University labs and technical colleges keep asking us for a small robot base that steers like a car, so students can try real driving software at walking pace, indoors and out in the yard. I'd like an Ackermann steering robot chassis in the catalogue, with battery, drive and controls built in. The customer just bolts sensors, a computer or a crate on top. Reckon on 200 a year. Parts and assembly together have to stay under €1,800, or nobody will buy a class set. How it's made, and by whom, is up to you.

It has to carry 20 kg. It should weigh under 20 kg itself, so one person can lift it, and fit a 600 x 450 mm shelf space. Keep the surface the load sits on below 210 mm, so tall stacks don't tip. It should do at least 5 km/h, climb an 8 degree ramp fully loaded and a 25 degree bank empty, and turn within a 1 m radius at the middle of the rear axle. Labs have 15 mm cable covers on the floor: all four wheels should stay down when one runs over them, with some cushioning for the cameras. Nothing but the wheels may come lower than 30 mm, whatever the load. Run it on 24 V with 230 W of motors in all, for 2.6 hours at an average draw of about 90 W. Protection is IP22, from -20 to 50 °C.

Customers fix their gear with standard slot-8 T-nuts, so take those. They also want one socket on top with 24 V and 12 V, 15 A each, plus CAN. There must be an emergency stop button with no software in its path. Once it's pressed, the robot stops and stays where it is, on the ramp too.

# The design

**1. What each wheel has to carry and push**

- Robot and load at their limits are 40 kg, so 40 × 9.81 / 4 = 98 N a wheel. I take three times that, 300 N, for thresholds and drops.
- Full load on 8° needs 40 × 9.81 × sin 8° × 0.07 m / 2 = 1.9 N m per driven wheel. A 20 kg robot on 25° needs 2.9 N m.

**2. Two driven hubs, nothing between them**

- With 230 W to spend, I put 100 W in each rear wheel and 30 W into steering. Four driven wheels would thin this out and put motor leads through the steered corners.
- One motor with a differential needs two jointed half-shafts that follow the suspension, and it fills the rear of the body. Hub motors leave that space free.
- Each motor gives 3.9 N m at 246 rpm without gears. On a 140 mm tyre that is 1.8 m/s, or 6.5 km/h.
- The shaft stands still and is hollow. Its 8.5 mm bore passes a 5 mm motor lead and a 3 mm sensor lead. At the upright's face it sees 300 N × 35 mm = 10.5 N m on about 230 mm³, about 46 MPa, which is light for 42CrMo4.
- All four wheels share rim, covers, bearings (6001 and 6002), seal and tyre. The front pair runs on solid stub axles.

**3. Keeping four wheels down over a cable cover**

- A stiff frame on rigid axles lifts a wheel. A rocking front axle keeps contact with fewer parts, but it passes every knock to the cameras, and its beam takes the space that the steering needs.
- I use double wishbones with coil-over dampers at each corner. The arms are 50 mm long and parallel, so the wheels stay upright.
- Travel is 5 mm down and 19.5 mm up. A 15 mm cover under one wheel spreads as about 15 / 4 = 3.8 mm at each corner.
- The spring gives 9.6 N/mm. At the wheel this is about 9.6 × 0.7² = 4.7 N/mm, so 20 kg (49 N a wheel) lowers the body by about 10 mm, half of the upward travel.
- Eight identical wishbones serve all corners. Polymer bushes on clamped steel sleeves need no greasing.

**4. One servo that turns two wheels by different angles**

- Two servos would give exact angles in software, but the cost aim rules out the second. One servo turns a 28 mm crank, whose pin drives a sliding centre link through a bronze block. Short tie rods run from the link to the wheels.
- Rods from the centre line would be simpler, but about 116 mm long beside 50 mm arms. Over ±12.2 mm of travel the arcs differ by 12.2²/2 × (1/50 − 1/116) = 0.85 mm, which on a 32 mm lever is 1.5° of toe. The 66 mm rods bring this down to about 0.7°.
- At full lock the inner wheel turns 30° and the outer 24.7°. Exact geometry asks for 23.2° outside, so the tyres scrub a little there.
- The servo's 6 N m gives 6 / (0.028 × cos 30°) = 247 N on the link at full lock. Shared between levers of 19 and 32 mm, that is about 3 N m a wheel. Turning a free-rolling wheel takes about 0.9 × 98 N × 12 mm = 1.1 N m.
- The kingpin stands 36 mm inside the tyre's middle, because the hub fills the wheel. A wheel jammed against a kerb can therefore ask for 0.9 × 98 × 0.036 = 3.2 N m, just over the rated torque. The servo's 12 N m peak covers it briefly.

**5. A folded frame with milled ends**

- A moulded body over half a metre long needs a large tool, which 200 a year cannot repay within €1,800. A laser-cut, folded and welded steel frame needs none.
- The tub is 1.5 mm sheet, 208 mm wide, with 3 mm end walls. A 100 mm wide neck runs out between the wheels at either end and leaves room for the suspension and, in front, for steering.
- A 24 mm milled 6061 bulkhead is bolted to the end of each neck and holds that axle's inner pivots and upper damper eyes, so their positions come from one set-up. Both bulkheads are the same part, and so are both panel brackets.

**6. The load sits on rails over the tub's walls**

- Two extruded aluminium rails, 40 × 15 mm with an 8.2 mm slot for slot-8 nuts, stand 180 mm apart. They cover the tops of the tub's walls, so the load goes straight down into these and, near the rails' ends, into the bulkheads.
- The battery lies flat between the axles with the control box on top. This keeps the rails' top at 187.5 mm.

**7. Supply, leads and the stop circuit**

- A 24 V 12 Ah pack holds 288 Wh. Its 28 cells of 3 Ah, seven in series and four abreast, fit a case of 100 × 180 × 70 mm. The supplies add up to 20 A for the motor driver, 15 A for the payload, about 8 A for the 12 V converter, 3 A for steering and 2 A for control: 48 A behind a 50 A fuse. At 50 °C that is too near its rating for steady use, so fuse and protection board must be sized again.
- Power runs along the right wall, and the motor driver stands on the left. The motor leads pass clips and grommets in the rear neck, then hang in a free bow to the shafts.
- One contact of the stop button feeds the driver's enable input and the coils of a contactor and a brake relay. Pressing it cuts the drives and shorts the motor phases, with no software between.
- Shorted motors brake only while they turn. I left spring-applied brakes out of the hubs for cost, but 40 kg creeping down a ramp can hurt someone, so both rear wheels must get them, worked by the same stop contact, before the robot is released. Their room, price, weight and draw are still to be worked out, and the model lacks them. Such coils take several watts each, and a 10 Ah pack would have only 240 / 2.6 − 90 = 2.3 W to spare. The 12 Ah pack has 288 / 2.6 − 90 = 20.8 W, so each brake may draw 10 W.

**How the pieces are made**

- Frame, brackets, deck and pods: laser-cut, bent and powder coated.
- Uprights, knuckles, bulkheads, crank and link guide: milled 6061, anodised.
- Rims, hub covers, shafts and sleeves: turned.
- Moulds only where four or five pieces go into each robot: tyres, wheel covers, rail caps and lamp lenses. The single bar lens is milled.
- Bought: motors, servo, dampers, driver, battery, bearings, rod ends, switches and sockets.

**Assembly and service**

1. Press in the nuts, weld and coat the frame, then fit grommets and the wall-mounted electrics.
2. Fit link guide, centre link, bulkheads and wishbones, then lower in the servo with its crank.
3. Fit the uprights with their dampers. Rear wheels come already clamped in; front wheels go in after the tie rods.
4. Fit panel brackets, battery, control box and harness, then end panels, deck and pods.
5. Set toe, spring preload and steering zero, and try the stop circuit.

Eight rail screws free the deck. The control box and the clamp must come off before the battery lifts out.

**Check against the brief**

- 20 kg payload: springs met with the load centred, 10 of 19.5 mm. Over one axle it takes about 18 mm, as the rate at the wheel rises with travel. That leaves too little for a cable cover's 3.8 mm, so the springs must be stiffer. Arms, pivots and frame are still to be calculated; a load test remains.
- Under 20 kg: to be checked with the brakes; 18 kg estimated without them.
- 600 × 450 mm: met, 545 × 405 mm over buttons and wheel covers.
- Load surface below 210 mm: met, 187.5 mm.
- 5 km/h: met, 6.5 km/h.
- 8° loaded: met, 1.9 of 3.9 N m.
- 25° empty: torque met, 2.9 of 3.9 N m. Grip is to be tested: with the mass centre about 100 mm up, the rear tyres need friction of about 0.76, and the soft tread should give 0.9 on dry concrete. Grass or wet gives less: the buyer must name the surface, and a slippery one needs front drive too.
- 1 m turning radius: met, 0.4 / tan 30° + 0.12 = 0.81 m.
- 15 mm cable cover: met by geometry, 3.8 of 5 mm droop with the robot empty. Cushioning is to be tested.
- 30 mm under everything: not shown at full bump. The uprights clear 38 mm, and the bulkheads' ears 33 mm, or 31 mm once the 2 mm tread is worn. The tyres' squash must be worked out, and the bump travel cut if it exceeds 1 mm.
- 24 V and 230 W: met, 2 × 100 + 30 W.
- 2.6 hours: open until the brakes are chosen. The pack gives 288 / 90 = 3.2 h without their coils, and 288 / 110 = 2.6 h if the two draw 20 W together. That is a new, warm pack; its size must be checked for age and -20 °C. A payload that draws its full 540 W empties the pack in about half an hour.
- IP22: to be tested; there are shaft seals, grommets and drains.
- -20 to 50 °C: to be tested.
- Slot-8 nuts: met, 8.2 mm slot. The socket has 24 V, 12 V and CAN, but 15 A each isn't shown: the 15 A fuse, converter and socket contacts have no reserve for heat and need higher ratings.
- Stop without software: met. Staying put on the ramp: missed. The loaded robot creeps, at an estimated 0.16 m/s on 8°, and must stay off slopes until it has its brakes.
- €1,800: not costed; parts, brakes and assembly must be priced before release. Folded sheet, one servo, shared wheel parts and few moulds serve it.
- 200 a year: the processes above suit it.

design.py (build123d, millimetres) builds the pieces and their assembly, and ends with product, the parts list, where each made piece names the folder of its shop programs. Its other words: bodies: what moves as one, the first standing still; joins: how the copies of a body hold; joints: a tree, each at 0 in the pose drawn; loops: pins that close a linkage; rolls: how it runs on the floor; springs: their two ends; cables: drawn only; order: each copy with the way it comes from, and how far; show: about six seconds of the product at work; along: threaded on before the wire is fixed; carries: the load of its use; yearly: how many are made in a year; spec: the ratings, loads, sizes and flows of such a product; drives: what moves each axis; tools: tool points with their payload. Part 1 of 4:

FILE: design.py
"""Ackermann chassis: x to the right, y forward, z up, the origin on the floor midway between the axles."""
import math

from build123d import *

# ---------------------------------------------------------------- chassis
WHEELBASE, TRACK, TYRE_D, TYRE_W = 400, 312, 140, 48
AXLE_Y, AXLE_Z = WHEELBASE / 2, TYRE_D / 2
FLOOR_Z, DECK_Z = 61, 172.5
SHEET, DECK_T = 1.5, 2  # each sheet is bent at an inside radius of its thickness
LEAD_IN = 0.4  # chamfer at the mouth of a fitted hole
SEAM = 0.3  # gap between two flanges that meet
FRAME_TOP = DECK_Z - DECK_T
CLEAR = {2: 2.4, 3: 3.4, 4: 4.5, 5: 5.5}  # clearance holes
CLINCH = {3: (4.2, 6.3, 1.5), 4: (5.4, 7.9, 2)}  # self-clinching nuts: shank, body, height
STANDOFF_D, STANDOFF_H = {3: 4.2, 4: 7.1}, 8  # self-clinching; the heads that sink into the sheet are not drawn
SIDES = (1, -1)
CORNERS = {"front right": (1, 1), "front left": (-1, 1), "rear right": (1, -1), "rear left": (-1, -1)}

TUB_X, TUB_Y, TUB_FLANGE = 104, 121, 25
WALL_Y, WALL_T, WALL_GATE = 119.5, 3, (88, 76)  # outer face and thickness of the tub's end walls; width and sill of the opening to the neck
NECK_X = 50
CABLE_WINDOW, CABLE_WINDOW_Z = (60, 46), 123  # in the panel brackets
GROMMET_D, GROMMET_AT, END_GROMMET_Z = 16, (150, 88), (113, 135)  # for the motors' leads, and for those to the end panels
DRAIN_D, DRAINS = 6, ((0, 172), (60, 105), (-60, 105))  # at either end: in the neck, and in the corners of the battery bay

DECK_X, DECK_FRONT, DECK_REAR = 110, 248.5, -249
SKIRT_Z, SKIRT_STEP, SKIRT_LOW = 162.5, 140, (121, 140.5)
NOSE, LIP_Z = (90, 268.5, 153), 144
WING_TIP, FIN_FOOT, FIN_ROOT = (-272, 165.5), (-250, 156), -236
NOTCH_X, NOTCH_Y = 45, -243  # the notch over the buttons widens at 45 degrees
SOCKET_Y, SOCKET_THREAD = 170, 20

RAIL_X, RAIL_W, RAIL_H, RAIL_L = 90, 40, 15, 429
SLOT_W, SLOT_LIP, SLOT_ROOM, SLOT_FLOOR = 8.2, 2.5, 17, 6.5  # takes slot 8 T-nuts
RAIL_WALL, RAIL_SEAT, RAIL_SEAT_D = 2, 2.5, 7.6
RAIL_SCREWS, RAIL_END_SCREWS = (-100, -35, 35, 100), (-170, 170)
CAP_L, CAP_FLAT, CAP_TOE, CAP_WALL, CAP_DRAIN = 32, 5, 1.8, 2, (20, 0.8)
CAP_SCREW, CAP_PEG = 7, 17  # from the rail's end

POD_X, POD_Y = 165, 73  # the upright face, and its half length at the crease
POD_TOP, POD_R, POD_SWEEP, POD_LAND = 171.5, 71, 44, 2.5  # the shoulder: top, radius, angle, and the flat before the crease
POD_KNEE, POD_SLOPE, POD_HEEL = 106, 35, 105.2  # z of the lower crease, angle of the underside, x where it ends; a load leans it on the tub there
POD_SPLAY, POD_LEAN = 0.9, 0.115  # the end faces gain this much y for each mm inward, and upward
POD_OPENING = ((142, 61), (POD_HEEL, 91))
POD_NOTCH = ((111.5, 135.5), (132, 111.5), (111.5, 79))
POD_WEB_Y, POD_SCREW = 99, (112, 108)
TAB_Y, TAB_Z, TAB_PITCH, TAB_H, TAB_T = 112.5, 126, 16.5, 26, 2

PANEL_Y, PANEL_X, PANEL_TOP, PANEL_KNEE = 266, 89.5, 144.5, 117  # the upright face; the facets above and below it lean 45 degrees
PANEL_RETURN, PANEL_CHIN = (100, 246.5), (62, 226)
PANEL_EDGE, HUMP_TOP, HUMP_X = 17, 32, (53, 41.5)  # measured up the top facet
TOP_SCREW, LOW_SCREW = (77, 8), (70, -38.5)  # across, and up the facet from its crease
BUTTON_X, BUTTON_UP, BUTTON_HOLE = 30, 17, 22.4
STATUS_UP = 9.5
LAMP, BAR, BAR_Z = (24, 7.5), (87, 8.5), 131.5
LAMP_WIRES, BAR_WIRES, LAMP_RAIL = (-8, 0, 8), (-38, -20, 38), 3  # where leads are soldered into the boards
LAMP_BACK, LAMP_Z = 11, {1: 126, -1: 131}
LENS_RIM, LENS_DEPTH, LENS_POCKET, LENS_PROUD, LENS_DRAFT, LAMP_BOARD_T = 2.2, 3.2, 1.9, 0.3, 1, 1
D_SOCKET_DOWN, D_HOLE, D_SCREW = -35, 24, (9.5, 12)  # the flanged sockets' cut-out: 24 hole, two M3 at top right and bottom left of 19 x 24
D_PLATE_R, D_PLATE_EAR, D_PLATE_T = 15.5, 4.5, 3  # the tapped plate behind it
BRACKET_Z, BRACKET_X = (80, 165), 48

# ---------------------------------------------------------------- suspension, in x and z; v runs from the axle toward the nearer end of the robot
ARM_L, ARM_DROOP, ARM_GAP = 50, 17.5, 50
OUTER_LOW = (110.5, 47)
OUTER_UP = (OUTER_LOW[0], OUTER_LOW[1] + ARM_GAP)
ARM_RUN = (ARM_L * math.cos(math.radians(ARM_DROOP)), -ARM_L * math.sin(math.radians(ARM_DROOP)))
INNER_LOW, INNER_UP = [(x - ARM_RUN[0], z - ARM_RUN[1]) for x, z in (OUTER_LOW, OUTER_UP)]
PIVOTS = (INNER_LOW, OUTER_LOW, INNER_UP, OUTER_UP)
BLOCK_V = (-14, 10)  # the faces of bulkheads and uprights
BLOCK_T = BLOCK_V[1] - BLOCK_V[0]
BOSS_R, ARM_WEB, ARM_BRIDGE, FORK_R, ARM_LEGS = 8.5, 11, 9, 3.5, (8, 5)
ARM_BEVEL = 4  # on the tapped leg's ends, to clear the steered wheel
BUSH_D, BUSH_BORE, BUSH_L, BUSH_FLANGE, END_PLAY = 10, 8, 7.5, 1, 0.1
FORK_PLAY, FORK_FLARE = 0.1, (2.5, 0.8)  # the fork slips over the sleeve, and its screw draws it shut; length and depth of the lead-in at its tips
FORK_V = (BLOCK_V[0] - BUSH_FLANGE - END_PLAY, BLOCK_V[1] + BUSH_FLANGE + END_PLAY + FORK_PLAY)
FORK_W = FORK_V[1] - FORK_V[0]
SLEEVE_D, SLEEVE_BORE, SLEEVE_L = BUSH_BORE - 0.04, 5.1, FORK_W - FORK_PLAY
WASHER_D, WASHER_T = 17, 1.2
BULKHEAD_X, BULKHEAD_FOOT, EAR_R = 54, 63, 9
BULKHEAD_SCREW_X, BULKHEAD_SCREW_Z = 40, (70.5, 90, 155)
BULKHEAD_WINDOW, BULKHEAD_WINDOW_Z = (66, 78), 121
NECK_Y = AXLE_Y + BLOCK_V[0]

EYE_LOW, EYE_TOP = (116, 108), (82, 163)
EYE_W, EYE_D, EYE_PIN, EYE_ROOM = 6, 9.6, 5, 5.5  # each eye lies in a slot between two cheeks
SHOULDER_L, SHOULDER_SUNK = 10, 1.5  # the shoulder screw passes the front cheek and seats this deep in the rear one
SHOULDER_V = -EYE_W / 2 - SHOULDER_SUNK
CHEEK_V = SHOULDER_V + SHOULDER_L - 0.1
DAMPER_L = math.dist(EYE_LOW, EYE_TOP)
DAMPER_D, ROD_D, DAMPER_MOUTH = 15, 4.5, 23  # heights on the damper count from its lower eye
DAMPER_IN, DAMPER_OUT = 14, 3.5
# 9.6 N/mm, and 43 N as fitted, which carries the empty robot; 20 kg takes half of the bump travel
SPRING_D, SPRING_WIRE, SPRING_COILS, SPRING_FOOT, SPRING_L, SPRING_FREE = 27, 2.8, 4.5, 9, 41.5, 46
COLLAR_THREAD, COLLAR_T, COLLAR_PILOT = 16, 5, 3  # M16 x 1
COLLAR_HOLES, COLLAR_HOLE, COLLAR_LOCK_L = 6, (3, 3.5), 5  # five holes take a pin to turn it, the sixth a set screw with a nylon tip

UPRIGHT_X = (100.5, 121)
CLAMP_X, CLAMP_PITCH, CLAMP_SIZE, CLAMP_T, CLAMP_GAP = 110.5, (9, 20), (20, 30), 5, 0.3
NOTCH_PLAY, STUB_COLLAR = 0.2, 2.5  # a clamp lies in a notch of its shaft, which the collar at the shaft's end cannot pass
FRONT_CLAMP_X, FRONT_CLAMP_PITCH, FRONT_CLAMP_SIZE = -9.5, (6, 17), (12, 22.6)

KINGPIN_X, KINGPIN_D, KINGPIN_L, KINGPIN_GAP = 120, 6, 16, 6.5  # an upper and a lower pin, each ending this far from the axle's centre
KEEPER, KEEPER_X = (2, 10), 121.5  # a spring pin lies behind each
KNUCKLE_X, KNUCKLE_W, KNUCKLE_H, KINGPIN_BUSH = (-15.5, 7.5), 18, 23, 8
JAW_BACK, JAW_X, JAW_NOSE, JAW_NOSE_W = 93.5, 100, 125, 11  # the C of the front upright

# Steering: the servo's crank drives a sliding centre link by a block in a cross groove. The tie rods are short and lie parallel to the wishbones
# at mid travel, so that toe changes by 0.2 degrees from empty to laden.
STEER_BALL, STEER_ARM_W, STEER_ARM_Z, STEER_ARM_STEP = (-4, -32, 4.5), 11, (-7.5, 2), -22  # from where kingpin and axle cross
BALL_BOSS_D, BALL_BOSS_H, BALL_W, BALL_LEAN, BALL_ROOM, ROD_END_L = 8, 2, 8, 10.5, 9, 27  # the seats lean with the tie rods, to share out the rod ends' tilt
LINK_D, LINK_FIT, LINK_X, LINK_Y, LINK_Z, LINK_BALL = 12, 0.03, 57.5, 156, 87, (53.5, 0, 5)
GUIDE_W, GUIDE_Z, GUIDE_CHANNEL, GUIDE_SCREW = 31, (69, 105), (21, 79), (10, 74)  # the channel's half width and floor; its walls stop the crank at 32 degrees
GUIDE_BUSH, RECESS_D, RECESS_X, RECESS_Z = (LINK_D, 14, 9, 20), 27, 29, 90  # the rod ends run into blind recesses, which close the neck's holes
SLIDER, SLIDER_PLAY, GROOVE_Z = (10, 12, 6.3), 0.05, 1.5  # the groove's floor lies this far above the link's axis
CRANK_Y, CRANK_Z, CRANK_T, CRANK_HUB, CRANK_R, CRANK_NOSE, CRANK_SWING = 130, 95, 6, 9, 28, 6, 30
OUTPUT_D, OUTPUT_PILOT, OUTPUT_PCD = 25, 8, 17
SHELF_Z, SHELF_T, SHELF_Y, SHELF_SCREWS, SHELF_SCREW_Z = 106, 3, (101, 122, 157.5), (131, 149), 123
SHELF_X = NECK_X - SHEET - 0.25  # room for the coat and the bends' scatter
SERVO_D, SERVO_H, SERVO_PILOT, SERVO_PCD = 56, 52, 32, 46
TIE_L, TIE_HEX, TIE_RELIEF, JAM_NUT_H = 30, (8, 4), (3.8, 1.3), 2.5  # a turnbuckle, M5 left-hand inboard and right-hand outboard

# ---------------------------------------------------------------- wheel, as (radius, u); u runs outward from the tyre's middle
TREAD_BLOCKS, TREAD_DEPTH, TREAD_KINKS = 32, 2, (3, 10.5, 16)
GROOVE_W, GROOVE_DRAFT = 0.5, 20  # at the floor; the flanks lean so that four mould segments draw
CELLS, CELL_R, CELL_D, CELL_DEPTH = 48, 63.6, 4.6, 7
RIM_R, FLANGE_R, SEAT_U, FLANGE_U = 56, 59, 19.5, 21.5
WHEEL_SCREWS, WHEEL_SCREW_R, WHEEL_CLOCK = 6, 53, -81
ROTOR_R, ROTOR_U, MAGNETS, STATOR_R, STATOR_BORE, STACK_U, SLOTS = 50, 12, 30, 44, 28, 11, 27
INNER_BEARING, INNER_BEARING_U = (15, 32, 9), -21  # 6002
OUTER_BEARING, OUTER_BEARING_U = (12, 28, 8), 20  # 6001
SEAL, HUB_U = (15, 24, 5), -27.5
SEAT_FIT, KINGPIN_FIT, BEARING_FLOAT = 0.02, 0.02, 0.3  # how much the seats are under size (the bearings have C3 clearance), and the room beside the outer bearing
INNER_SEAT, OUTER_SEAT = [(size[1] - SEAT_FIT) / 2 for size in (INNER_BEARING, OUTER_BEARING)]
SPIGOT_R, SPIGOT_PLAY, O_RING, GROOVE_R, GROOVE_U = 46.1, 0.15, (89, 2), 44.55, 2.6  # the greased O-ring is squeezed by 15%, and holds the wheel cover against rattling
RIM_BOSS_R, RIM_FLOOR_U, BREATHER = 18, 25.5, (2, 0.7)  # the breather is a groove in the wheel cover, past the O-ring
HOOD_WALL, HOOD_FLANGE, HOOD_SCREWS, HOOD_SCREW_R, HOOD_BOSS = 1.5, (26.5, 2.5), 3, 23, (5, 1)  # the metal hub cap under the wheel cover
STUB_D, STUB_FLAT, FRONT_STUB_D, FRONT_STUB_FLAT, STUB_FIT, SHAFT_BORE = 14, 5.7, 12, 4.5, 0.02, 8.5
CARRIER_BORE, CARRIER_U, FIT = 17, (6, 13), 0.03  # FIT: the bonded carrier's play
KEY, KEY_U, KEY_SEAT, KEYWAY_R, CARRIER_HUB = (12, 5), 12.5, 3, 10.8, (13.5, 18.5)  # DIN 6885 for a 17 shaft, and the hub round it
LEAD_SLOT, LEAD_SLOT_U, CARRIER_WINDOW_D, CARRIER_WINDOW_R = (16, 8), -3.5, 10, 19
SHAFT_END, HOLDER_U, ENCODER_D, ENCODER_SCREW_R, ENCODER_T, MAGNET, MAGNET_U = 34.5, (30, 36), 27, 10, 1, (6, 2.5), 40
STUB_U = [x - TRACK / 2 for x in (UPRIGHT_X[0] - STUB_COLLAR, UPRIGHT_X[1])]
FRONT_STUB_U = [KINGPIN_X + x - TRACK / 2 for x in (KNUCKLE_X[0] - STUB_COLLAR, KNUCKLE_X[1])]
NOTCH_U, FRONT_NOTCH_U = [[x - TRACK / 2 + s * (size[0] / 2 + NOTCH_PLAY) for s in (-1, 1)] for x, size in ((CLAMP_X, CLAMP_SIZE), (KINGPIN_X + FRONT_CLAMP_X, FRONT_CLAMP_SIZE))]
COLLAR_U = INNER_BEARING_U + INNER_BEARING[2]

RIM_OUTSIDE = [(RIM_R - 0.5, -SEAT_U), (RIM_R, -SEAT_U + 0.5), (RIM_R, SEAT_U), (FLANGE_R, SEAT_U)]
RIM_BACK = [(RIM_BOSS_R - 0.5, 29.5), (RIM_BOSS_R, 29), (RIM_BOSS_R, RIM_FLOOR_U), (SPIGOT_R - 0.4, RIM_FLOOR_U), (SPIGOT_R, 24.8), (SPIGOT_R, FLANGE_U + GROOVE_U), (GROOVE_R, FLANGE_U + GROOVE_U), (GROOVE_R, FLANGE_U), (FLANGE_R, FLANGE_U)]
RIM_INSIDE = [(ROTOR_R + 0.4, -SEAT_U), (ROTOR_R, -SEAT_U + 0.4), (ROTOR_R, ROTOR_U), (47.5, ROTOR_U), (47.5, OUTER_BEARING_U), (OUTER_SEAT + 0.5, OUTER_BEARING_U),
              (OUTER_SEAT, OUTER_BEARING_U + 0.5), (OUTER_SEAT, OUTER_BEARING_U + OUTER_BEARING[2]), (11.5, OUTER_BEARING_U + OUTER_BEARING[2]), (11.5, RIM_BACK[0][1])]
COVER_INNER = [(19.5, COLLAR_U), (20, COLLAR_U - 0.5), (20, -18), (ROTOR_R - 0.42, -18), (ROTOR_R - 0.02, -18.4), (ROTOR_R - 0.02, -SEAT_U), (FLANGE_R, -SEAT_U)]
COVER_OUTER = [(15.5, HUB_U), (16, HUB_U + 0.5), (16, -TYRE_W / 2), (FLANGE_R - 1.8, -TYRE_W / 2), (FLANGE_R, -TYRE_W / 2 + 1.2)]
COVER_BORE = [(INNER_SEAT + 0.5, COLLAR_U), (INNER_SEAT, COLLAR_U - 0.5), (INNER_SEAT, INNER_BEARING_U), (11, INNER_BEARING_U), (11, HUB_U + SEAL[2])]
COVER_SEAL_SEAT = [(SEAL[1] / 2 + 0.4, HUB_U), (SEAL[1] / 2, HUB_U + 0.8), (SEAL[1] / 2, HUB_U + SEAL[2]), (11, HUB_U + SEAL[2])]
CARRIER_OUTSIDE = [(STATOR_BORE + 2, -CARRIER_U[1]), (STATOR_BORE + 2, -STACK_U), (STATOR_BORE - 0.02, -STACK_U), (STATOR_BORE - 0.02, CARRIER_U[1] - 0.5), (STATOR_BORE - 0.52, CARRIER_U[1]),
                   (CARRIER_HUB[0], CARRIER_U[1]), CARRIER_HUB]
CARRIER_INSIDE = [(25, -CARRIER_U[1]), (25, CARRIER_U[0]), (CARRIER_BORE / 2 + 0.5, CARRIER_U[0]), (CARRIER_BORE / 2, CARRIER_U[0] + 0.5), (CARRIER_BORE / 2, CARRIER_HUB[1])]
DOME_OUTSIDE = [(FLANGE_R - 0.5, FLANGE_U), (FLANGE_R - 0.5, 24), (48.7, 24, 1.5), (48.3, 38.5, 1), (32.5, 46.5), (28.2, 46.5), (27.8, 45.9), (27.2, 45.9), (26.8, 46.5),
                (19.4, 46.5), (18.8, 45.9), (12.2, 45.9), (11.2, 44.7), (8.4, 44.7), (7.2, 46.2), (0, 46.2)]
DOME_INSIDE = [(0, 44.2), (6.2, 44.2, 1), (7.5, 42.8, 1), (12, 42.8), (15, 43.6), (32, 44, 3), (45.8, 37, 2),  # the wall
               (SPIGOT_R + SPIGOT_PLAY, RIM_FLOOR_U), (SPIGOT_R + SPIGOT_PLAY, FLANGE_U + 1), (SPIGOT_R + 0.6, FLANGE_U)]
HOOD_R, HOOD_TOP = RIM_BOSS_R + HOOD_WALL, MAGNET_U + MAGNET[1] + HOOD_BOSS[1]
HOOD_OUTSIDE = [(HOOD_BOSS[0] - 0.4, HOOD_TOP), (HOOD_BOSS[0], HOOD_TOP - 0.4), (HOOD_BOSS[0], MAGNET_U + HOOD_WALL), (HOOD_R - 0.5, MAGNET_U + HOOD_WALL), (HOOD_R, MAGNET_U + HOOD_WALL - 0.5),
                (HOOD_R, RIM_FLOOR_U + HOOD_FLANGE[1]), (HOOD_FLANGE[0], RIM_FLOOR_U + HOOD_FLANGE[1]), (HOOD_FLANGE[0], RIM_FLOOR_U)]
HOOD_INSIDE = [(RIM_BOSS_R + 0.7, RIM_FLOOR_U), (RIM_BOSS_R + 0.03, RIM_FLOOR_U + 0.7), (RIM_BOSS_R + 0.03, MAGNET_U)]
MAGNET_SEAT_D = MAGNET[0] + 0.1


def journal(d, start, end):
    """One step of a shaft, with a lead-in at its start."""
    lead = math.copysign(0.4, end - start)
    return [(d / 2 - 0.4, start), (d / 2, start + lead), (d / 2, end)]


SHAFT_INNER = [*journal(STUB_D - STUB_FIT, *STUB_U), *journal(INNER_BEARING[0], STUB_U[1], COLLAR_U), (10, COLLAR_U)]
SHAFT_INNER[3:5] = [(INNER_BEARING[0] / 2 - 0.15, STUB_U[1]), (INNER_BEARING[0] / 2, STUB_U[1] + 0.5)]
SHAFT_OUTER = [*journal(OUTER_BEARING[0], SHAFT_END, OUTER_BEARING_U - BEARING_FLOAT), *journal(CARRIER_BORE - FIT, OUTER_BEARING_U - BEARING_FLOAT, CARRIER_U[0]), (10, CARRIER_U[0])]
AXLE_INNER = [*journal(FRONT_STUB_D - STUB_FIT, *FRONT_STUB_U), *journal(INNER_BEARING[0], FRONT_STUB_U[1], COLLAR_U), (8.5, COLLAR_U)]
AXLE_INNER[4] = (INNER_BEARING[0] / 2, HUB_U - 0.1)
AXLE_OUTER = [*journal(OUTER_BEARING[0], OUTER_BEARING_U + 9, OUTER_BEARING_U - BEARING_FLOAT), (8.5, OUTER_BEARING_U - BEARING_FLOAT)]

# ---------------------------------------------------------------- electrics
INSIDE_X = TUB_X - SHEET
BATTERY, BATTERY_Y = (100, 180, 70), 5
PAD, PAD_X, PAD_GAP = (15, 96, 4), 40, 2.8  # foam strips over and under the battery, squeezed by 30%
BATTERY_TOP = FLOOR_Z + SHEET + PAD_GAP + BATTERY[2]
STRAP_TOP, STRAP_LEG, STRAP_SCREW = BATTERY_TOP + PAD_GAP + SHEET, 48, (62, 38)
BOX, BOX_SCREW = (86, 107, 27), (30, 62)
BOARD, BOARD_T, BOARD_SCREW = (76, 100), 1.6, (34, 30)
BOARD_Z = STRAP_TOP + STANDOFF_H
PLUG_Z = BOARD_Z + BOARD_T + 3.5
# The control board's sockets: x, the edge that they face (1 front), pins; each lead of the stop circuit has a pin count of its own
BOARD_PLUGS = {"supply": (30.5, -1, 2), "coils": (17.5, -1, 5), "stop": (2, -1, 4), "rear lamps": (-9.5, -1, 2), "driver": (-24, -1, 6),
               "front lamps": (26, 1, 2), "servo": (0, 1, 3), "payload": (-14, 1, 3), "service": (-28, 1, 3)}
PLUG_WINDOW = (72, 11)  # in both ends of the lid
PLUG_OUT, PLUG_IN = 4, 2  # how far a unit's socket stands out, and a lead reaches into a socket of the board
CLIP_D, CLIP_W, CLIP_T, CLIP_HOLE, CLIP_END, CLIP_Y = 8, 10, 1.2, 12, 17, 128  # P-clips hold the motors' leads before the grommets
CLIP_X = NECK_X - STANDOFF_H - CLIP_T - CLIP_D / 2
BACKWARD, FORWARD, LEFTWARD, RIGHTWARD, UP, BELOW = (0, -1, 0), (0, 1, 0), (-1, 0, 0), (1, 0, 0), (0, 0, 1), (0, 0, -1)
# Bought units: centre, size, pitch of the two screws in the wall of tub or neck, and their sockets as (place from the centre, way out, diameter)
UNITS = {
    "Battery": ((0, BATTERY_Y, BATTERY_TOP - BATTERY[2] / 2), BATTERY, None,
                {"main": ((50, -67, -24), RIGHTWARD, 16), "charge": ((0, -90, 12), BACKWARD, 10), "switch": ((-18, -90, 20), BACKWARD, 8)}),
    "Motor driver": ((-INSIDE_X + 15.5, 33, 114.5), (31, 150, 97), 110,
                     {which: ((x, -75, z), BACKWARD, d) for which, x, z, d in (
                         ("supply", 0, -41, 12), ("left motor", 7, -28, 10), ("left sensors", -7, -24, 8), ("right motor", 7, -13, 10), ("right sensors", -7, -9, 8),
                         ("left brake", 7, 2, 10), ("right brake", -7, 13, 10), ("resistor", 7, 22, 10), ("control", -7, 38, 8))}),
    "Fuse box": ((INSIDE_X - 15.5, -47, 140), (31, 60, 44), 40,
                 {"in": ((0, -15, -22), BELOW, 16), "contactor": ((0, 15, -22), BELOW, 13), "converter": ((0, 30, 6), FORWARD, 10),
                  "control": ((-15.5, -21, 12.5), LEFTWARD, 7), "payload": ((-15.5, 17, 12), LEFTWARD, 10)}),
    "Contactor": ((INSIDE_X - 15.5, 22, 84), (31, 44, 36), 26,
                  {"in": ((0, -22, 8), BACKWARD, 13), "driver": ((0, -22, -10.5), BACKWARD, 13), "coil": ((0, 0, 18), UP, 7), "servo": ((0, 22, -8.5), FORWARD, 8)}),
    "Converter": ((INSIDE_X - 15.5, 74, 128), (31, 56, 72), 36, {"in": ((0, -28, 4), BACKWARD, 10), "out": ((-15.5, 0, 31), LEFTWARD, 10)}),
    "Brake relay": ((SHEET + 14 - NECK_X, -157, 130), (28, 40, 44), 24, {"left": ((0, 20, -13.5), FORWARD, 10), "right": ((0, 20, -2.5), FORWARD, 10), "coil": ((0, 20, 14), FORWARD, 7)}),
    "Brake resistor": ((NECK_X - SHEET - 13, -157, 131), (26, 42, 49), 24, {"in": ((0, 21, 5.5), FORWARD, 10)}),
}
WALL_UNITS = [name for name, (_, _, pitch, _) in UNITS.items() if pitch]
SERVO_PLUGS = {"supply": ((24, -20, 34), (1, 0, 0), 8), "CAN": ((0, -27, PLUG_Z - SHELF_Z - SHELF_T), (0, -1, 0), 7)}
SOCKET_PINS = {"24 V": (9.8, 0, -20.5), "12 V": (9.8, 0, -13.5), "CAN": (-10, 0, -20.5)}
BUTTON_DEPTH, D_DEPTH = 30, 22

LOW = (Align.CENTER, Align.CENTER, Align.MIN)
HIGH = (Align.CENTER, Align.CENTER, Align.MAX)


# ================================================================ helpers
def at(origin, z_dir=(0, 0, 1), x_dir=None):
    return Location(Plane(origin=origin, z_dir=z_dir, x_dir=x_dir))


def across(v):
    """The x-z plane at y = v; what is extruded from it runs toward -y."""
    return Plane.XZ.offset(-v)


def outline(*corners):
    """A closed face through corners (x, y), or (x, y, radius) where it is rounded."""
    face = Face(Wire.make_polygon([c[:2] for c in corners]))
    for x, y, *radius in corners:
        if radius:
            face = face.fillet_2d(radius[0], [face.vertices().sort_by_distance((x, y, 0))[0]])
    return face if face.normal_at().Z > 0 else -face


def belt(*circles):
    """The face inside a line that runs anticlockwise from circle (x, y, radius) to circle; a negative radius is a hollow."""
    runs = []
    for (x0, y0, r0), (x1, y1, r1) in zip(circles, circles[1:] + circles[:1]):
        heading = math.atan2(y1 - y0, x1 - x0) - math.asin((r1 - r0) / math.hypot(x1 - x0, y1 - y0))
        way, right = Vector(math.cos(heading), math.sin(heading)), Vector(math.sin(heading), -math.cos(heading))
        runs.append((Vector(x0, y0) + right * r0, Vector(x1, y1) + right * r1, way))
    edges = []
    for (start, end, way), following in zip(runs, runs[1:] + runs[:1]):
        edges += [Edge.make_line(start, end), Edge.make_tangent_arc(end, way, following[0])]
    return Face(Wire(edges))


def turned(profile):
    """A solid of revolution about z from its half section (radius, z)."""
    with BuildPart() as body:
        with BuildSketch(Plane.XZ):
            add(outline(*profile))
        revolve(axis=Axis.Z)
    return body.part


def folded(t, outside, *facets):
    """Sheet metal from the sharp corners (x, y, z, and a radius if rounded) of its outer faces. The first facet stays flat and looks toward
    `outside`; each later one starts with the edge at which it is bent from an earlier one. Other edges that two facets share are seams."""
    points = [[Vector(c[:3]) for c in facet] for facet in facets]
    rims = []
    for corners in points:
        turn = sum((a.cross(b) for a, b in zip(corners, corners[1:] + corners[:1])), Vector()).normalized()
        rims.append([(a, b, turn.cross(b - a).normalized()) for a, b in zip(corners, corners[1:] + corners[:1])])

    def shared(one, other):
        way = (one[1] - one[0]).normalized()
        ends = sorted((p - one[0]).dot(way) for p in other[:2])
        return all((p - one[0]).cross(way).length < 1e-4 for p in other[:2]) and min(ends[1], (one[1] - one[0]).length) - max(ends[0], 0) > 0.5

    normals, setbacks, bends = [Vector(outside).normalized()], [[] for _ in facets], []
    for child in range(1, len(facets)):
        meetings = [(k, own, other) for own in rims[child] for k in range(child) for other in rims[k] if shared(own, other)]
        for k, own, other in meetings:
            angle = math.radians((-other[2]).get_angle(own[2]))
            convex = own[2].dot(normals[k]) < 0
            back = ((2 if convex else 1) * t if own is rims[child][0] else t) * math.tan(angle / 2) + (own is not rims[child][0]) * SEAM / 2
            setbacks[k].append((other, back))
            setbacks[child].append((own, back))
            if own is rims[child][0] and len(normals) == child:
                normals.append(normals[k] * math.cos(angle) - other[2] * math.sin(angle) * (1 if convex else -1))
                bends.append((k, child, own, other[2], back, angle, convex))
    faces = []
    for facet, corners, normal, strips in zip(facets, points, normals, setbacks):
        face = Face(Wire.make_polygon(corners))
        for corner in (c for c in facet if len(c) > 3):
            face = face.fillet_2d(corner[3], [face.vertices().sort_by_distance(corner[:3])[0]])
        for (a, b, inward), back in strips:
            far = (b - a).normalized() * 60
            face = (face - Face(Wire.make_polygon([a - far - inward * 5, b + far - inward * 5, b + far + inward * back, a - far + inward * back]))).faces().sort_by(SortBy.AREA)[-1]
        faces.append(face)
    solids = [Solid.extrude(face, normal * -t) for face, normal in zip(faces, normals)]
    for parent, child, (a, b, into_child), into_parent, back, angle, convex in bends:
        way, normal, spans = (b - a).normalized(), normals[parent], []
        for face, inward in ((faces[parent], into_parent), (faces[child], into_child)):
            on_line = [e for e in face.edges() if all(abs((e @ f - a).dot(inward) - back) < 1e-4 for f in (0, 0.5, 1))]
            spans.append([sorted((e @ f - a).dot(way) for f in (0, 1)) for e in on_line])
        for start, end in ((max(p[0], q[0]), min(p[1], q[1])) for p in spans[0] for q in spans[1]):
            if end - start > 0.5:
                p, q = (a + way * s + into_parent * back for s in (start, end))
                axis = Axis(p + normal * (-2 * t if convex else t), into_parent.cross(normal) * (1 if convex else -1))
                solids.append(Solid.revolve(Face(Wire.make_polygon([p, q, q - normal * t, p - normal * t])), math.degrees(angle), axis))
    return solids[0].fuse(*solids[1:]).clean()


def both(corners):
    """A symmetric outline from its right half, given from the first corner to the last."""
    return [(-corners[0][0], *corners[0][1:]), *corners, *[(-c[0], *c[1:]) for c in corners[:0:-1]]]


def pierce(places, d, depth=SHEET):
    """Holes from places on a sheet's face, both ways along their z."""
    with Locations(*places):
        Cylinder(d / 2, 2 * depth + 0.2, mode=Mode.SUBTRACT)


def mouths(body, *sizes):
    """The whole circles in which holes of these sizes meet a flat face."""
    return [wire.edges()[0] for face in body.faces().filter_by(GeomType.PLANE) for wire in face.inner_wires()
            if len(wire.edges()) == 1 and any(abs(wire.length - math.pi * d) < 0.01 for d in sizes)]


def facet(which):
    """The end panel's facets at the front of the robot: x to the right and y upward as one faces them."""
    origin, normal = {"top": ((0, PANEL_Y, PANEL_TOP), (0, 1, 1)), "face": ((0, PANEL_Y, 0), (0, 1, 0)), "low": ((0, PANEL_Y, PANEL_KNEE), (0, 1, -1))}[which]
    return at(origin, normal, (-1, 0, 0))


def on_facet(which, x, up, depth=0.0, *radius):
    point = (facet(which) * Pos(-x, up, -depth)).position
    return (point.X, point.Y, point.Z, *radius)


def corner_lamp(side, end):
    run = Vector(side * (PANEL_RETURN[0] - PANEL_X), PANEL_RETURN[1] - PANEL_Y).normalized()
    return at(Vector(side * PANEL_X, PANEL_Y, LAMP_Z[end]) + run * LAMP_BACK, (-side * run.Y, side * run.X, 0), (0, 0, 1))


PANEL_SCREWS = [facet(which) * Pos(s * x, up) for which, (x, up) in (("top", TOP_SCREW), ("low", LOW_SCREW)) for s in SIDES]
D_SOCKET = facet("low") * Pos(0, D_SOCKET_DOWN)
D_SCREWS = [Pos(s * D_SCREW[0], s * D_SCREW[1]) for s in SIDES]
STATUS_LAMP, BAR_LAMP = facet("top") * Pos(0, STATUS_UP), facet("face") * Pos(0, BAR_Z)
STOP_BUTTON, POWER_BUTTON = [facet("top") * Pos(s * BUTTON_X, BUTTON_UP) for s in SIDES]
BULKHEAD_SCREWS = [(s * BULKHEAD_SCREW_X, z) for z in BULKHEAD_SCREW_Z for s in SIDES]
UNIT_SCREWS = [at((c[0] + math.copysign(size[0] / 2 + SHEET, c[0]), c[1] + s * pitch / 2, c[2]), (c[0], 0, 0)) for c, size, pitch, _ in map(UNITS.get, WALL_UNITS) for s in SIDES]
TAB_SCREWS = [(sx, sy * TAB_Y, TAB_Z + s * TAB_PITCH / 2) for sx, sy in CORNERS.values() for s in SIDES]
STRAP_SCREWS = [(sx * STRAP_SCREW[0], BATTERY_Y + sy * STRAP_SCREW[1]) for sx, sy in CORNERS.values()]
BOX_SCREWS = [(sx * BOX_SCREW[0], BATTERY_Y + sy * BOX_SCREW[1]) for sx, sy in CORNERS.values()]
BOARD_SCREWS = [(sx * BOARD_SCREW[0], sy * BOARD_SCREW[1]) for sx, sy in CORNERS.values()]
CLAMP_SCREWS = [(CLAMP_X + sx * CLAMP_PITCH[0] / 2, AXLE_Z + sz * CLAMP_PITCH[1] / 2) for sx, sz in CORNERS.values()]
FRONT_CLAMP_SCREWS = [(FRONT_CLAMP_X + sx * FRONT_CLAMP_PITCH[0] / 2, sz * FRONT_CLAMP_PITCH[1] / 2) for sx, sz in CORNERS.values()]
KEEPERS = [(KEEPER_X, AXLE_Z + s * (KINGPIN_GAP + KINGPIN_L + KEEPER[0] / 2 + 0.2)) for s in SIDES]
GUIDE_SCREWS = [(s, LINK_Y + t * GUIDE_SCREW[0], GUIDE_SCREW[1]) for s in SIDES for t in SIDES]
COLLAR_PLACES = [Rot(0, 0, 90 + 360 * k / COLLAR_HOLES) * at((SPRING_D / 2, 0, COLLAR_T / 2), (1, 0, 0)) for k in range(COLLAR_HOLES)]
HOOD_PLACES = [Rot(0, 0, 360 * k / HOOD_SCREWS) * Pos(HOOD_SCREW_R, 0) for k in range(HOOD_SCREWS)]
SERVO_SCREWS = [Rot(0, 0, 45 + 90 * k) * Pos(SERVO_PCD / 2, 0) for k in range(4)]
OUTPUT_SCREWS = [Rot(0, 0, 45 + 90 * k) * Pos(OUTPUT_PCD / 2, 0) for k in range(4)]
HUB_SCREWS = [Rot(0, 0, 360 * k / WHEEL_SCREWS) * Pos(WHEEL_SCREW_R, 0) for k in range(WHEEL_SCREWS)]


# ================================================================ frame
def make_tub():
    floor = both([(NECK_X + 2, -NECK_Y, FLOOR_Z, 2), (NECK_X + 2, -TUB_Y, FLOOR_Z, 2), (TUB_X, -TUB_Y, FLOOR_Z), (TUB_X, TUB_Y, FLOOR_Z), (NECK_X + 2, TUB_Y, FLOOR_Z, 2), (NECK_X + 2, NECK_Y, FLOOR_Z, 2)])
    walls = [[(s * TUB_X, -TUB_Y, FLOOR_Z), (s * TUB_X, TUB_Y, FLOOR_Z), (s * TUB_X, TUB_Y, FRAME_TOP), (s * TUB_X, -TUB_Y, FRAME_TOP)] for s in SIDES]
    flanges = [[(s * TUB_X, -TUB_Y, FRAME_TOP), (s * TUB_X, TUB_Y, FRAME_TOP), (s * (TUB_X - TUB_FLANGE), TUB_Y, FRAME_TOP, 3), (s * (TUB_X - TUB_FLANGE), -TUB_Y, FRAME_TOP, 3)] for s in SIDES]
    with BuildPart() as tub:
        add(folded(SHEET, (0, 0, -1), floor, *walls, *flanges))
        pierce([(s * RAIL_X, y, FRAME_TOP) for s in SIDES for y in RAIL_SCREWS], CLINCH[4][0])
        pierce([(x, y, FLOOR_Z) for x, y in STRAP_SCREWS], STANDOFF_D[4])
        pierce([(x, s * y, FLOOR_Z) for x, y in DRAINS for s in SIDES], DRAIN_D)
        pierce([place for place in UNIT_SCREWS if place.position.Y > -TUB_Y], CLEAR[4])
        pierce([at((s * TUB_X, y, z), (s, 0, 0)) for s, y, z in TAB_SCREWS], CLINCH[3][0])
    return tub.part


def make_tub_wall():
    low, high, gate, sill = FLOOR_Z + SHEET, FRAME_TOP - SHEET - SEAM, WALL_GATE[0] / 2, WALL_GATE[1]
    with BuildPart() as wall:
        with BuildSketch(across(WALL_Y)):
            add(outline(*both([(INSIDE_X, low, 2.5), (INSIDE_X, high, 2.5), (gate, high, 3), (gate, sill, 8)])))
        extrude(amount=WALL_T)
    return wall.part


def neck():
    low, high = FLOOR_Z + SHEET, FRAME_TOP - SHEET
    sides = [[(s * NECK_X, NECK_Y, low), (s * NECK_X, NECK_Y, high), (s * NECK_X, WALL_Y, high), (s * NECK_X, WALL_Y, low)] for s in SIDES]
    with BuildPart() as box:
        add(folded(SHEET, (0, 1, 0), both([(NECK_X, NECK_Y, low), (NECK_X, NECK_Y, high)]), *sides))
        pierce([at((x, NECK_Y, z), (0, 1, 0)) for x, z in BULKHEAD_SCREWS], CLINCH[4][0])
        pierce([at((0, NECK_Y, z), (0, 1, 0)) for z in END_GROMMET_Z], GROMMET_D)
    return box.part


def make_front_neck():
    with BuildPart() as box:
        add(neck())
        pierce([at((s * NECK_X, LINK_Y, RECESS_Z), (s, 0, 0)) for s in SIDES], RECESS_D)
        pierce([at((s * NECK_X, y, z), (s, 0, 0)) for s, y, z in GUIDE_SCREWS], CLEAR[4])
        pierce([at((s * NECK_X, y, SHELF_SCREW_Z), (s, 0, 0)) for s in SIDES for y in SHELF_SCREWS], CLEAR[4])
    return box.part


def make_rear_neck():
    with BuildPart() as box:
        add(neck())
        pierce([at((s * NECK_X, *GROMMET_AT), (s, 0, 0)) for s in SIDES], GROMMET_D)
        pierce([at((s * NECK_X, CLIP_Y, GROMMET_AT[1] + CLIP_HOLE), (s, 0, 0)) for s in SIDES], STANDOFF_D[4])
        pierce([Rot(0, 0, 180) * place for place in UNIT_SCREWS if place.position.Y < -TUB_Y], CLEAR[4])
    return box.part


def clevis(block, rooms, eyes):
    """Slots a block for the dampers' eyes, and lowers the front cheeks under the screws' heads."""
    with BuildPart() as body:
        add(block)
        for v, depth in ((BLOCK_V[1], BLOCK_V[1] - CHEEK_V), (EYE_W / 2, EYE_W)):
            with BuildSketch(across(v)):
                add([outline(*room) for room in rooms])
            extrude(amount=depth, mode=Mode.SUBTRACT)
        with Locations(*[at((x, SHOULDER_V, z), (0, 1, 0)) for x, z in eyes]):
            Cylinder(EYE_PIN / 2, SHOULDER_L, align=LOW, mode=Mode.SUBTRACT)
            Cylinder(2, BLOCK_T, align=HIGH, mode=Mode.SUBTRACT)  # tapped M4
    return body.part


def bulkhead_outline():
    side, (ex, ez), lean = BULKHEAD_X + 6, EYE_TOP, (EYE_TOP[1] - EYE_LOW[1]) / (EYE_LOW[0] - EYE_TOP[0])
    right = [(BULKHEAD_X - 7, BULKHEAD_FOOT - 6, -6), (*INNER_LOW, EAR_R), (side, INNER_LOW[1] + 15.5, -6), (side, INNER_UP[1] - 15.5, -6), (*INNER_UP, EAR_R),
             (side, INNER_UP[1] + 15.5, -6), (side, ez - (ex - side) / lean - 14.2, -6), (ex, ez, 6), (ex + 3, FRAME_TOP - 3, 3)]
    return belt(*right, *[(-x, z, r) for x, z, r in right[::-1]])


BULKHEAD_ROOMS = [[(s * (EYE_TOP[0] - EYE_ROOM + x), EYE_TOP[1] + z) for x, z in ((0, -15), (0, 15), (20, 15), (20, -15))] for s in SIDES]


def make_bulkhead():
    with BuildPart() as bulkhead:
        with BuildSketch(across(BLOCK_V[1])):
            add(bulkhead_outline())
            with Locations((0, BULKHEAD_WINDOW_Z)):
                RectangleRounded(*BULKHEAD_WINDOW, 10, mode=Mode.SUBTRACT)
            with Locations(*[(s * x, z) for s in SIDES for x, z in (INNER_LOW, INNER_UP)]):
                Circle(BUSH_D / 2, mode=Mode.SUBTRACT)
            with Locations(*BULKHEAD_SCREWS):
                Circle(CLEAR[4] / 2, mode=Mode.SUBTRACT)
        extrude(amount=BLOCK_T)
        chamfer(mouths(bulkhead, BUSH_D), LEAD_IN)
    return clevis(bulkhead.part, BULKHEAD_ROOMS, [(s * EYE_TOP[0], EYE_TOP[1]) for s in SIDES])


def make_panel_bracket():
    y, (low, high) = AXLE_Y + BLOCK_V[1], BRACKET_Z
    top_up, low_up = (high - PANEL_TOP) * math.sqrt(2) + SHEET, (low - PANEL_KNEE) * math.sqrt(2) - SHEET
    top_y, low_y = on_facet("top", 0, top_up, SHEET)[1], on_facet("low", 0, low_up, SHEET)[1]
    roof = both([(BRACKET_X, y, high), (BRACKET_X, y + 8, high), (83, y + 22, high), (83, top_y, high), (60, top_y, high), (60, y + 26, high), (50, y + 18, high)])
    sole = both([(BRACKET_X, y, low), (BRACKET_X, y + 4, low), (63, y + 12, low), (63, low_y, low), (47, low_y, low), (47, low_y - 4, low)])
    top_ears = [[on_facet("top", s * x, up, SHEET, *r) for x, up, *r in ((60, top_up), (83, top_up), (83, 2.5, 3), (70, 2.5, 3), (60, top_up - 10))] for s in SIDES]
    low_ears = [[on_facet("low", s * x, up, SHEET, *r) for x, up, *r in ((47, low_up), (63, low_up), (63, low_up + 3), (77, LOW_SCREW[1] - 3), (77, LOW_SCREW[1] + 7, 3), (47, LOW_SCREW[1] + 7, 3))] for s in SIDES]
    with BuildPart() as bracket:
        add(folded(SHEET, (0, -1, 0), both([(BRACKET_X, y, low), (BRACKET_X, y, high)]), roof, sole, *top_ears, *low_ears))
        pierce([at((x, y, z), (0, 1, 0)) for x, z in BULKHEAD_SCREWS[2:]], CLEAR[4])
        pierce([place * Pos(0, 0, -SHEET) for place in PANEL_SCREWS], CLINCH[3][0])
        with BuildSketch(across(y + SHEET)), Locations((0, CABLE_WINDOW_Z)):
            RectangleRounded(*CABLE_WINDOW, 8)
        extrude(amount=SHEET, mode=Mode.SUBTRACT)
    return bracket.part


# ================================================================ skin
def end_panel(end):
    back = PANEL_Y - PANEL_RETURN[1]
    edge = on_facet("top", 0, PANEL_EDGE)[1:]
    edge_x = PANEL_X + (PANEL_RETURN[0] - PANEL_X) * (PANEL_Y - edge[0]) / back
    hump = [on_facet("top", HUMP_X[0], PANEL_EDGE), on_facet("top", HUMP_X[1], HUMP_TOP)] * (end < 0)
    face = both([(PANEL_X, PANEL_Y, PANEL_KNEE), (PANEL_X, PANEL_Y, PANEL_TOP)])
    top = both([(PANEL_X, PANEL_Y, PANEL_TOP), (edge_x, *edge), *hump])
    low = both([(PANEL_X, PANEL_Y, PANEL_KNEE), (*PANEL_RETURN, PANEL_KNEE - back), (*PANEL_CHIN, PANEL_KNEE - PANEL_Y + PANEL_CHIN[1])])
    cheeks = [[(s * x, y, z) for x, y, z in ((PANEL_X, PANEL_Y, PANEL_KNEE), (PANEL_X, PANEL_Y, PANEL_TOP), (edge_x, *edge), (*PANEL_RETURN, edge[1] + 5), (*PANEL_RETURN, PANEL_KNEE - back))] for s in SIDES]
    with BuildPart() as panel:
        add(folded(SHEET, (0, 1, 0), face, top, low, *cheeks))
        pierce(PANEL_SCREWS, CLEAR[3])
        pierce([D_SOCKET], D_HOLE)
        pierce([D_SOCKET * place for place in D_SCREWS], CLEAR[3])
        for side in SIDES:
            with BuildSketch(Plane(corner_lamp(side, end))):
                SlotOverall(*LAMP)
            extrude(amount=-SHEET, mode=Mode.SUBTRACT)
    return panel.part


def make_front_panel():
    with BuildPart() as panel:
        add(end_panel(1))
        with BuildSketch(Plane(BAR_LAMP)):
            SlotOverall(*BAR)
        extrude(amount=-SHEET, mode=Mode.SUBTRACT)
    return panel.part


def make_rear_panel():
    with BuildPart() as panel:
        add(end_panel(-1))
        pierce([STOP_BUTTON, POWER_BUTTON], BUTTON_HOLE)
        with BuildSketch(Plane(STATUS_LAMP)):
            SlotOverall(*LAMP)
        extrude(amount=-SHEET, mode=Mode.SUBTRACT)
    return panel.part


def socket_plate_blank():
    with BuildPart() as plate:
        with BuildSketch():
            add(belt((*D_SCREW, D_PLATE_EAR), (0, 0, D_PLATE_R), (-D_SCREW[0], -D_SCREW[1], D_PLATE_EAR), (0, 0, D_PLATE_R)))
            Circle(D_HOLE / 2 + 0.1, mode=Mode.SUBTRACT)
        extrude(amount=D_PLATE_T)
    return plate.part


def make_socket_plate():
    with BuildPart() as plate:
        add(socket_plate_blank())
        with Locations(*D_SCREWS):
            Hole(1.5)  # tapped M3
    return plate.part

def make_deck():
    notch = lambda y: NOTCH_X + NOTCH_Y - y
    over_panel = lambda y: (notch(y), y, PANEL_TOP + PANEL_Y + y + 1)
    hand = lambda s, corners: [(s * c[0], *c[1:]) for c in corners]
    front, rear, tip, wing_root = (DECK_X, DECK_FRONT, DECK_Z), (DECK_X, DECK_REAR, DECK_Z), (DECK_X, *WING_TIP), (notch(DECK_REAR), DECK_REAR, DECK_Z)
    top = both([front, rear, wing_root, (NOTCH_X, NOTCH_Y, DECK_Z)])
    nose, lip = both([front, NOSE]), both([NOSE, (*NOSE[:2], LIP_Z)])
    wing = [wing_root, rear, tip, (notch(WING_TIP[0]), *WING_TIP)]
    cowl = [wing_root, wing[3], over_panel(-254.5), over_panel(NOTCH_Y - 1)]
    skirt = [front, rear, tip, (DECK_X, *FIN_FOOT), (DECK_X, FIN_ROOT, SKIRT_Z), (DECK_X, -SKIRT_STEP, SKIRT_Z), (DECK_X, -SKIRT_LOW[0], SKIRT_LOW[1]),
             (DECK_X, *SKIRT_LOW), (DECK_X, SKIRT_STEP, SKIRT_Z), (DECK_X, DECK_FRONT, SKIRT_Z)]
    cheek = [front, skirt[-1], (*NOSE[:2], LIP_Z), NOSE]
    with BuildPart() as deck:
        add(folded(DECK_T, (0, 0, 1), top, nose, lip, *[hand(s, corners) for corners in (wing, cowl, skirt, cheek) for s in SIDES]))
        pierce([(s * RAIL_X, y, DECK_Z) for s in SIDES for y in RAIL_SCREWS + RAIL_END_SCREWS], CLEAR[4], DECK_T)
        pierce([(sx * RAIL_X, sy * (RAIL_L / 2 + y), DECK_Z) for sx, sy in CORNERS.values() for y in (CAP_SCREW, CAP_PEG)], CLEAR[3], DECK_T)
        pierce([(0, SOCKET_Y, DECK_Z)], SOCKET_THREAD + 0.5, DECK_T)
    return deck.part


def rail_section():
    """Outline and the two voids, across and up."""
    mouth, room, wall = SLOT_W / 2, SLOT_ROOM / 2, RAIL_W / 2 - RAIL_WALL
    lip = RAIL_H - SLOT_LIP
    outside = both([(RAIL_W / 2, 0, 0.6), (RAIL_W / 2, RAIL_H, 0.6), (mouth, RAIL_H, 0.6), (mouth, lip, 0.4), (room, lip, 0.6), (room, SLOT_FLOOR, 0.6)])
    voids = [[(s * x, z, 1) for x, z in ((room + RAIL_WALL, RAIL_WALL), (wall, RAIL_WALL), (wall, lip), (room + RAIL_WALL, lip))] for s in SIDES]
    return outside, voids


def make_rail():
    outside, voids = rail_section()
    with BuildPart() as rail:
        with BuildSketch(Plane.XZ):
            add(outline(*outside))
            add([outline(*void) for void in voids], mode=Mode.SUBTRACT)
        extrude(amount=RAIL_L / 2, both=True)
        with Locations(*[(0, y, SLOT_FLOOR) for y in RAIL_SCREWS]):
            CounterBoreHole(CLEAR[4] / 2, RAIL_SEAT_D / 2, SLOT_FLOOR - RAIL_SEAT)
        with Locations(*[(0, y, SLOT_FLOOR) for y in RAIL_END_SCREWS]):
            Hole(2)  # tapped M4
    return rail.part


def wedge(inset, floor):
    """The rail cap's body, or the room in it; it leans in by a degree and runs along y from the rail's end."""
    draft, slope = math.tan(math.radians(1)), (RAIL_H - CAP_TOE) / (CAP_L - CAP_FLAT)
    roof, drop = RAIL_H - inset, inset * math.hypot(1, slope)
    crest = CAP_FLAT + (inset - drop) / slope
    toe = [(CAP_L, floor), (CAP_L - draft, CAP_TOE)] if not inset else [(CAP_L - 4, floor), (CAP_L - 4.1, RAIL_H - drop - slope * (CAP_L - 4.1 - CAP_FLAT))]
    half = RAIL_W / 2 - inset
    with BuildPart() as body:
        with BuildSketch(Plane.YZ):
            add(outline((inset, floor), *toe, (crest, roof), (inset + draft * roof, roof)))
        extrude(amount=RAIL_W, both=True)
        with BuildSketch(Plane.XZ):
            add(outline(*both([(half, floor), (half - draft * RAIL_H, RAIL_H)])))
        extrude(amount=CAP_L, both=True, mode=Mode.INTERSECT)
        if inset:
            fillet([e for e in body.edges() if e.bounding_box().max.Z > floor + 0.1], 0.4 * inset)
    return body.part


def make_rail_cap():
    with BuildPart() as cap:
        add(wedge(0, 0))
        add(wedge(CAP_WALL, -1), mode=Mode.SUBTRACT)
        with Locations((0, CAP_SCREW, 0)):
            Cone(2.9, 3.1, RAIL_H, align=LOW)
            Cone(1.2, 1.1, 11.8, align=LOW, mode=Mode.SUBTRACT)  # pilot for the tapping screw
        add(wedge(0, 0), mode=Mode.INTERSECT)
        with Locations((0, CAP_PEG, -DECK_T)):
            Cone(1.5, 1.65, DECK_T + 8.1, align=LOW)
        with Locations((0, CAP_L - 4, 0)):
            Box(CAP_DRAIN[0], 10, CAP_DRAIN[1], align=LOW, mode=Mode.SUBTRACT)
    return cap.part


def pod_section():
    """The pod's outer line in x and z: top edge, the shoulder's start, middle and end, crease, knee and heel."""
    sweep = math.radians(POD_SWEEP)
    start = POD_X - POD_R * math.sin(sweep) - 2 * POD_LAND * math.cos(sweep)
    arc = [(start + POD_R * math.sin(a), POD_TOP - POD_R * (1 - math.cos(a))) for a in (0, sweep / 2, sweep)]
    crease = (POD_X, arc[2][1] - 2 * POD_LAND * math.sin(sweep))
    return [(DECK_X + SEAM, POD_TOP), *arc, crease, (POD_X, POD_KNEE), (POD_HEEL, pod_underside(POD_HEEL))]


def pod_underside(x):
    return POD_KNEE - (POD_X - x) * math.tan(math.radians(POD_SLOPE))


def pod_end_y(x, z):
    return POD_Y + POD_SPLAY * (POD_X - x) + POD_LEAN * (z - pod_section()[4][1])


POD_END = Plane(origin=(POD_X, POD_Y, pod_section()[4][1]), z_dir=(POD_SPLAY, 1, -POD_LEAN), x_dir=(-1, POD_SPLAY, 0))


def make_pod_skin():
    top, start, middle, end, crease, knee, heel = pod_section()
    rim = lambda p, back: (p[0], pod_end_y(*p) - back, p[1])  # the skin stops under the end plates
    ends = lambda *points: [*points, *[(x, -y, z) for x, y, z in points[::-1]]]
    start_edge = lambda corners: corners[-1:] + corners[:-1]
    opening = [(x, y, pod_underside(x)) for x, y in POD_OPENING[::-1]]
    facets = [ends(rim(crease, 1.3), rim(knee, 1.3)), start_edge(ends(rim(crease, 1.3), rim(end, 1.6))), start_edge(ends(rim(knee, 1.3), rim(heel, 1.5), *opening))]
    with BuildPart() as skin:
        add(folded(SHEET, (1, 0, 0), *facets))
        with BuildLine(Plane.XZ, mode=Mode.PRIVATE) as line:
            Line(top, start)
            ThreePointArc(start, middle, end)
        half = extrude(Face(Wire.make_polygon([c[:2] for c in ends(rim(top, 2.3), rim(start, 2.3), rim(middle, 2.1), rim(end, 1.6))])), 2 * POD_TOP, both=True, mode=Mode.PRIVATE)
        for edge in line.edges():
            shoulder = (Face.extrude(edge.moved(Pos(0, -TUB_Y - 20, 0)), (0, 2 * TUB_Y + 40, 0)) & half).faces()[0]
            add(Solid.thicken(shoulder, SHEET * (-1 if shoulder.normal_at().Z > 0 else 1)))
    return skin.part


def make_pod_end():
    _, start, middle, end, crease, knee, _ = pod_section()
    flat = lambda x, z: tuple(POD_END.to_local_coords(Vector(x, pod_end_y(x, z), z)))[:2]
    inner = POD_NOTCH[0][0]
    with BuildPart() as plate:
        with BuildSketch():
            with BuildLine():
                Polyline(*[flat(*p) for p in (end, crease, knee, (inner, pod_underside(inner)), *POD_NOTCH[::-1], (inner, POD_TOP))])
                ThreePointArc(flat(inner, POD_TOP), flat(*middle), flat(*end))
            make_face()
        extrude(amount=SHEET / 2, both=True)
    return plate.part


def make_pod_lug():
    floor = lambda x: (x, pod_underside(x) + SHEET / math.cos(math.radians(POD_SLOPE)))
    x, z = POD_SCREW
    with BuildPart() as lug:
        with BuildSketch(Plane.XZ):
            add(outline(floor(x - 5.5), floor(x + 6), (x + 12, z + 5, 3), (x - 5.5, z + 5, 3)))
            with Locations(POD_SCREW):
                Circle(CLEAR[3] / 2, mode=Mode.SUBTRACT)
        extrude(amount=SHEET / 2, both=True)
    return lug.part


def make_right_pod_bracket():
    """For the front right and, turned round, the rear left corner."""
    y, foot, low, high = POD_WEB_Y - TAB_T, POD_SCREW[1] - 9, TAB_Z - TAB_H / 2, TAB_Z + TAB_H / 2
    web = [(TUB_X, y, foot), (TUB_X, y, high), (127, y, high, 3), (127, y, foot, 3)]
    tab = [(TUB_X, y, low), (TUB_X, y, high), (TUB_X, TUB_Y, high, 2), (TUB_X, TUB_Y, low, 2)]
    with BuildPart() as bracket:
        add(folded(TAB_T, (0, -1, 0), web, tab))
        pierce([at((TUB_X, TAB_Y, TAB_Z + s * TAB_PITCH / 2), (1, 0, 0)) for s in SIDES], CLEAR[3], TAB_T)
        pierce([at((POD_SCREW[0], POD_WEB_Y, POD_SCREW[1]), (0, 1, 0))], CLINCH[3][0], TAB_T)
    return bracket.part


def make_left_pod_bracket():
    with BuildPart() as bracket:
        add(mirror(make_right_pod_bracket(), Plane.YZ, mode=Mode.PRIVATE))
    return bracket.part


def lens_pocket(length, width, draft):
    with BuildPart() as pocket:
        with BuildSketch(Plane.XY.offset(-SHEET - LENS_DEPTH)):
            SlotOverall(length + 1.2, width + 1.2)
        extrude(amount=LENS_POCKET, taper=draft)
    return pocket.part


def lens(length, width, draft):
    """z = 0 is the panel's outer face; the flange is bonded behind the panel, and the LEDs stand in the pocket."""
    with BuildPart() as body:
        with BuildSketch(Plane.XY.offset(-SHEET)):
            SlotOverall(length - 0.6, width - 0.6)
        extrude(amount=SHEET + LENS_PROUD)
        with BuildSketch(Plane.XY.offset(-SHEET)):
            SlotOverall(length + 2 * LENS_RIM, width + 2 * LENS_RIM)
        extrude(amount=-LENS_DEPTH, taper=-draft)
        add(lens_pocket(length, width, draft), mode=Mode.SUBTRACT)
    return body.part


def make_lamp_lens():
    return lens(*LAMP, LENS_DRAFT)


def make_bar_lens():
    return lens(*BAR, 0)


def lamp_board(length, width):
    with BuildPart() as board:
        with BuildSketch():
            SlotOverall(length + 2 * LENS_RIM, width + 2 * LENS_RIM)
        extrude(amount=LAMP_BOARD_T)
    return board.part


def make_lamp_board():
    return lamp_board(*LAMP)


def make_bar_board():
    return lamp_board(*BAR)


# ================================================================ suspension and steering
def wishbone_outline():
    with BuildSketch() as profile:
        Rectangle(ARM_L, ARM_WEB)
        with GridLocations(ARM_L, 0, 2, 1):
            Circle(BOSS_R)
        fillet([v for v in profile.vertices() if abs(abs(v.Y) - ARM_WEB / 2) < 1e-6], 6)
    return profile.sketch


def fork_outline(side):
    """The room between a wishbone's legs, which flares at their tips."""
    root, tip, (length, depth) = ARM_BRIDGE / 2, ARM_L / 2 + BOSS_R, FORK_FLARE
    legs = [[(side * root, v, FORK_R), (side * (tip - length), v), (side * (tip + length), v + 2 * way * depth)] for v, way in zip(FORK_V, (-1, 1))]
    return outline(*legs[0], *legs[1][::-1])


def make_wishbone():
    """Along x, its pivots along y, which is v."""
    back, front = FORK_V[0] - ARM_LEGS[0], FORK_V[1] + ARM_LEGS[1]
    with BuildPart() as arm:
        with BuildSketch(across(front)):
            add(wishbone_outline())
        extrude(amount=front - back)
        with BuildSketch():
            add([fork_outline(s) for s in SIDES])
        extrude(amount=BOSS_R, both=True, mode=Mode.SUBTRACT)
        with BuildSketch(), Locations(*[(s * (ARM_L / 2 + BOSS_R + 1), back - 1) for s in SIDES]):
            RegularPolygon(ARM_BEVEL + 2, 4)
        extrude(amount=BOSS_R, both=True, mode=Mode.SUBTRACT)
        pierce([at((s * ARM_L / 2, front, 0), (0, 1, 0)) for s in SIDES], CLEAR[5], ARM_LEGS[1])
        pierce([at((s * ARM_L / 2, back, 0), (0, 1, 0)) for s in SIDES], 5, ARM_LEGS[0])  # tapped M5
    return arm.part
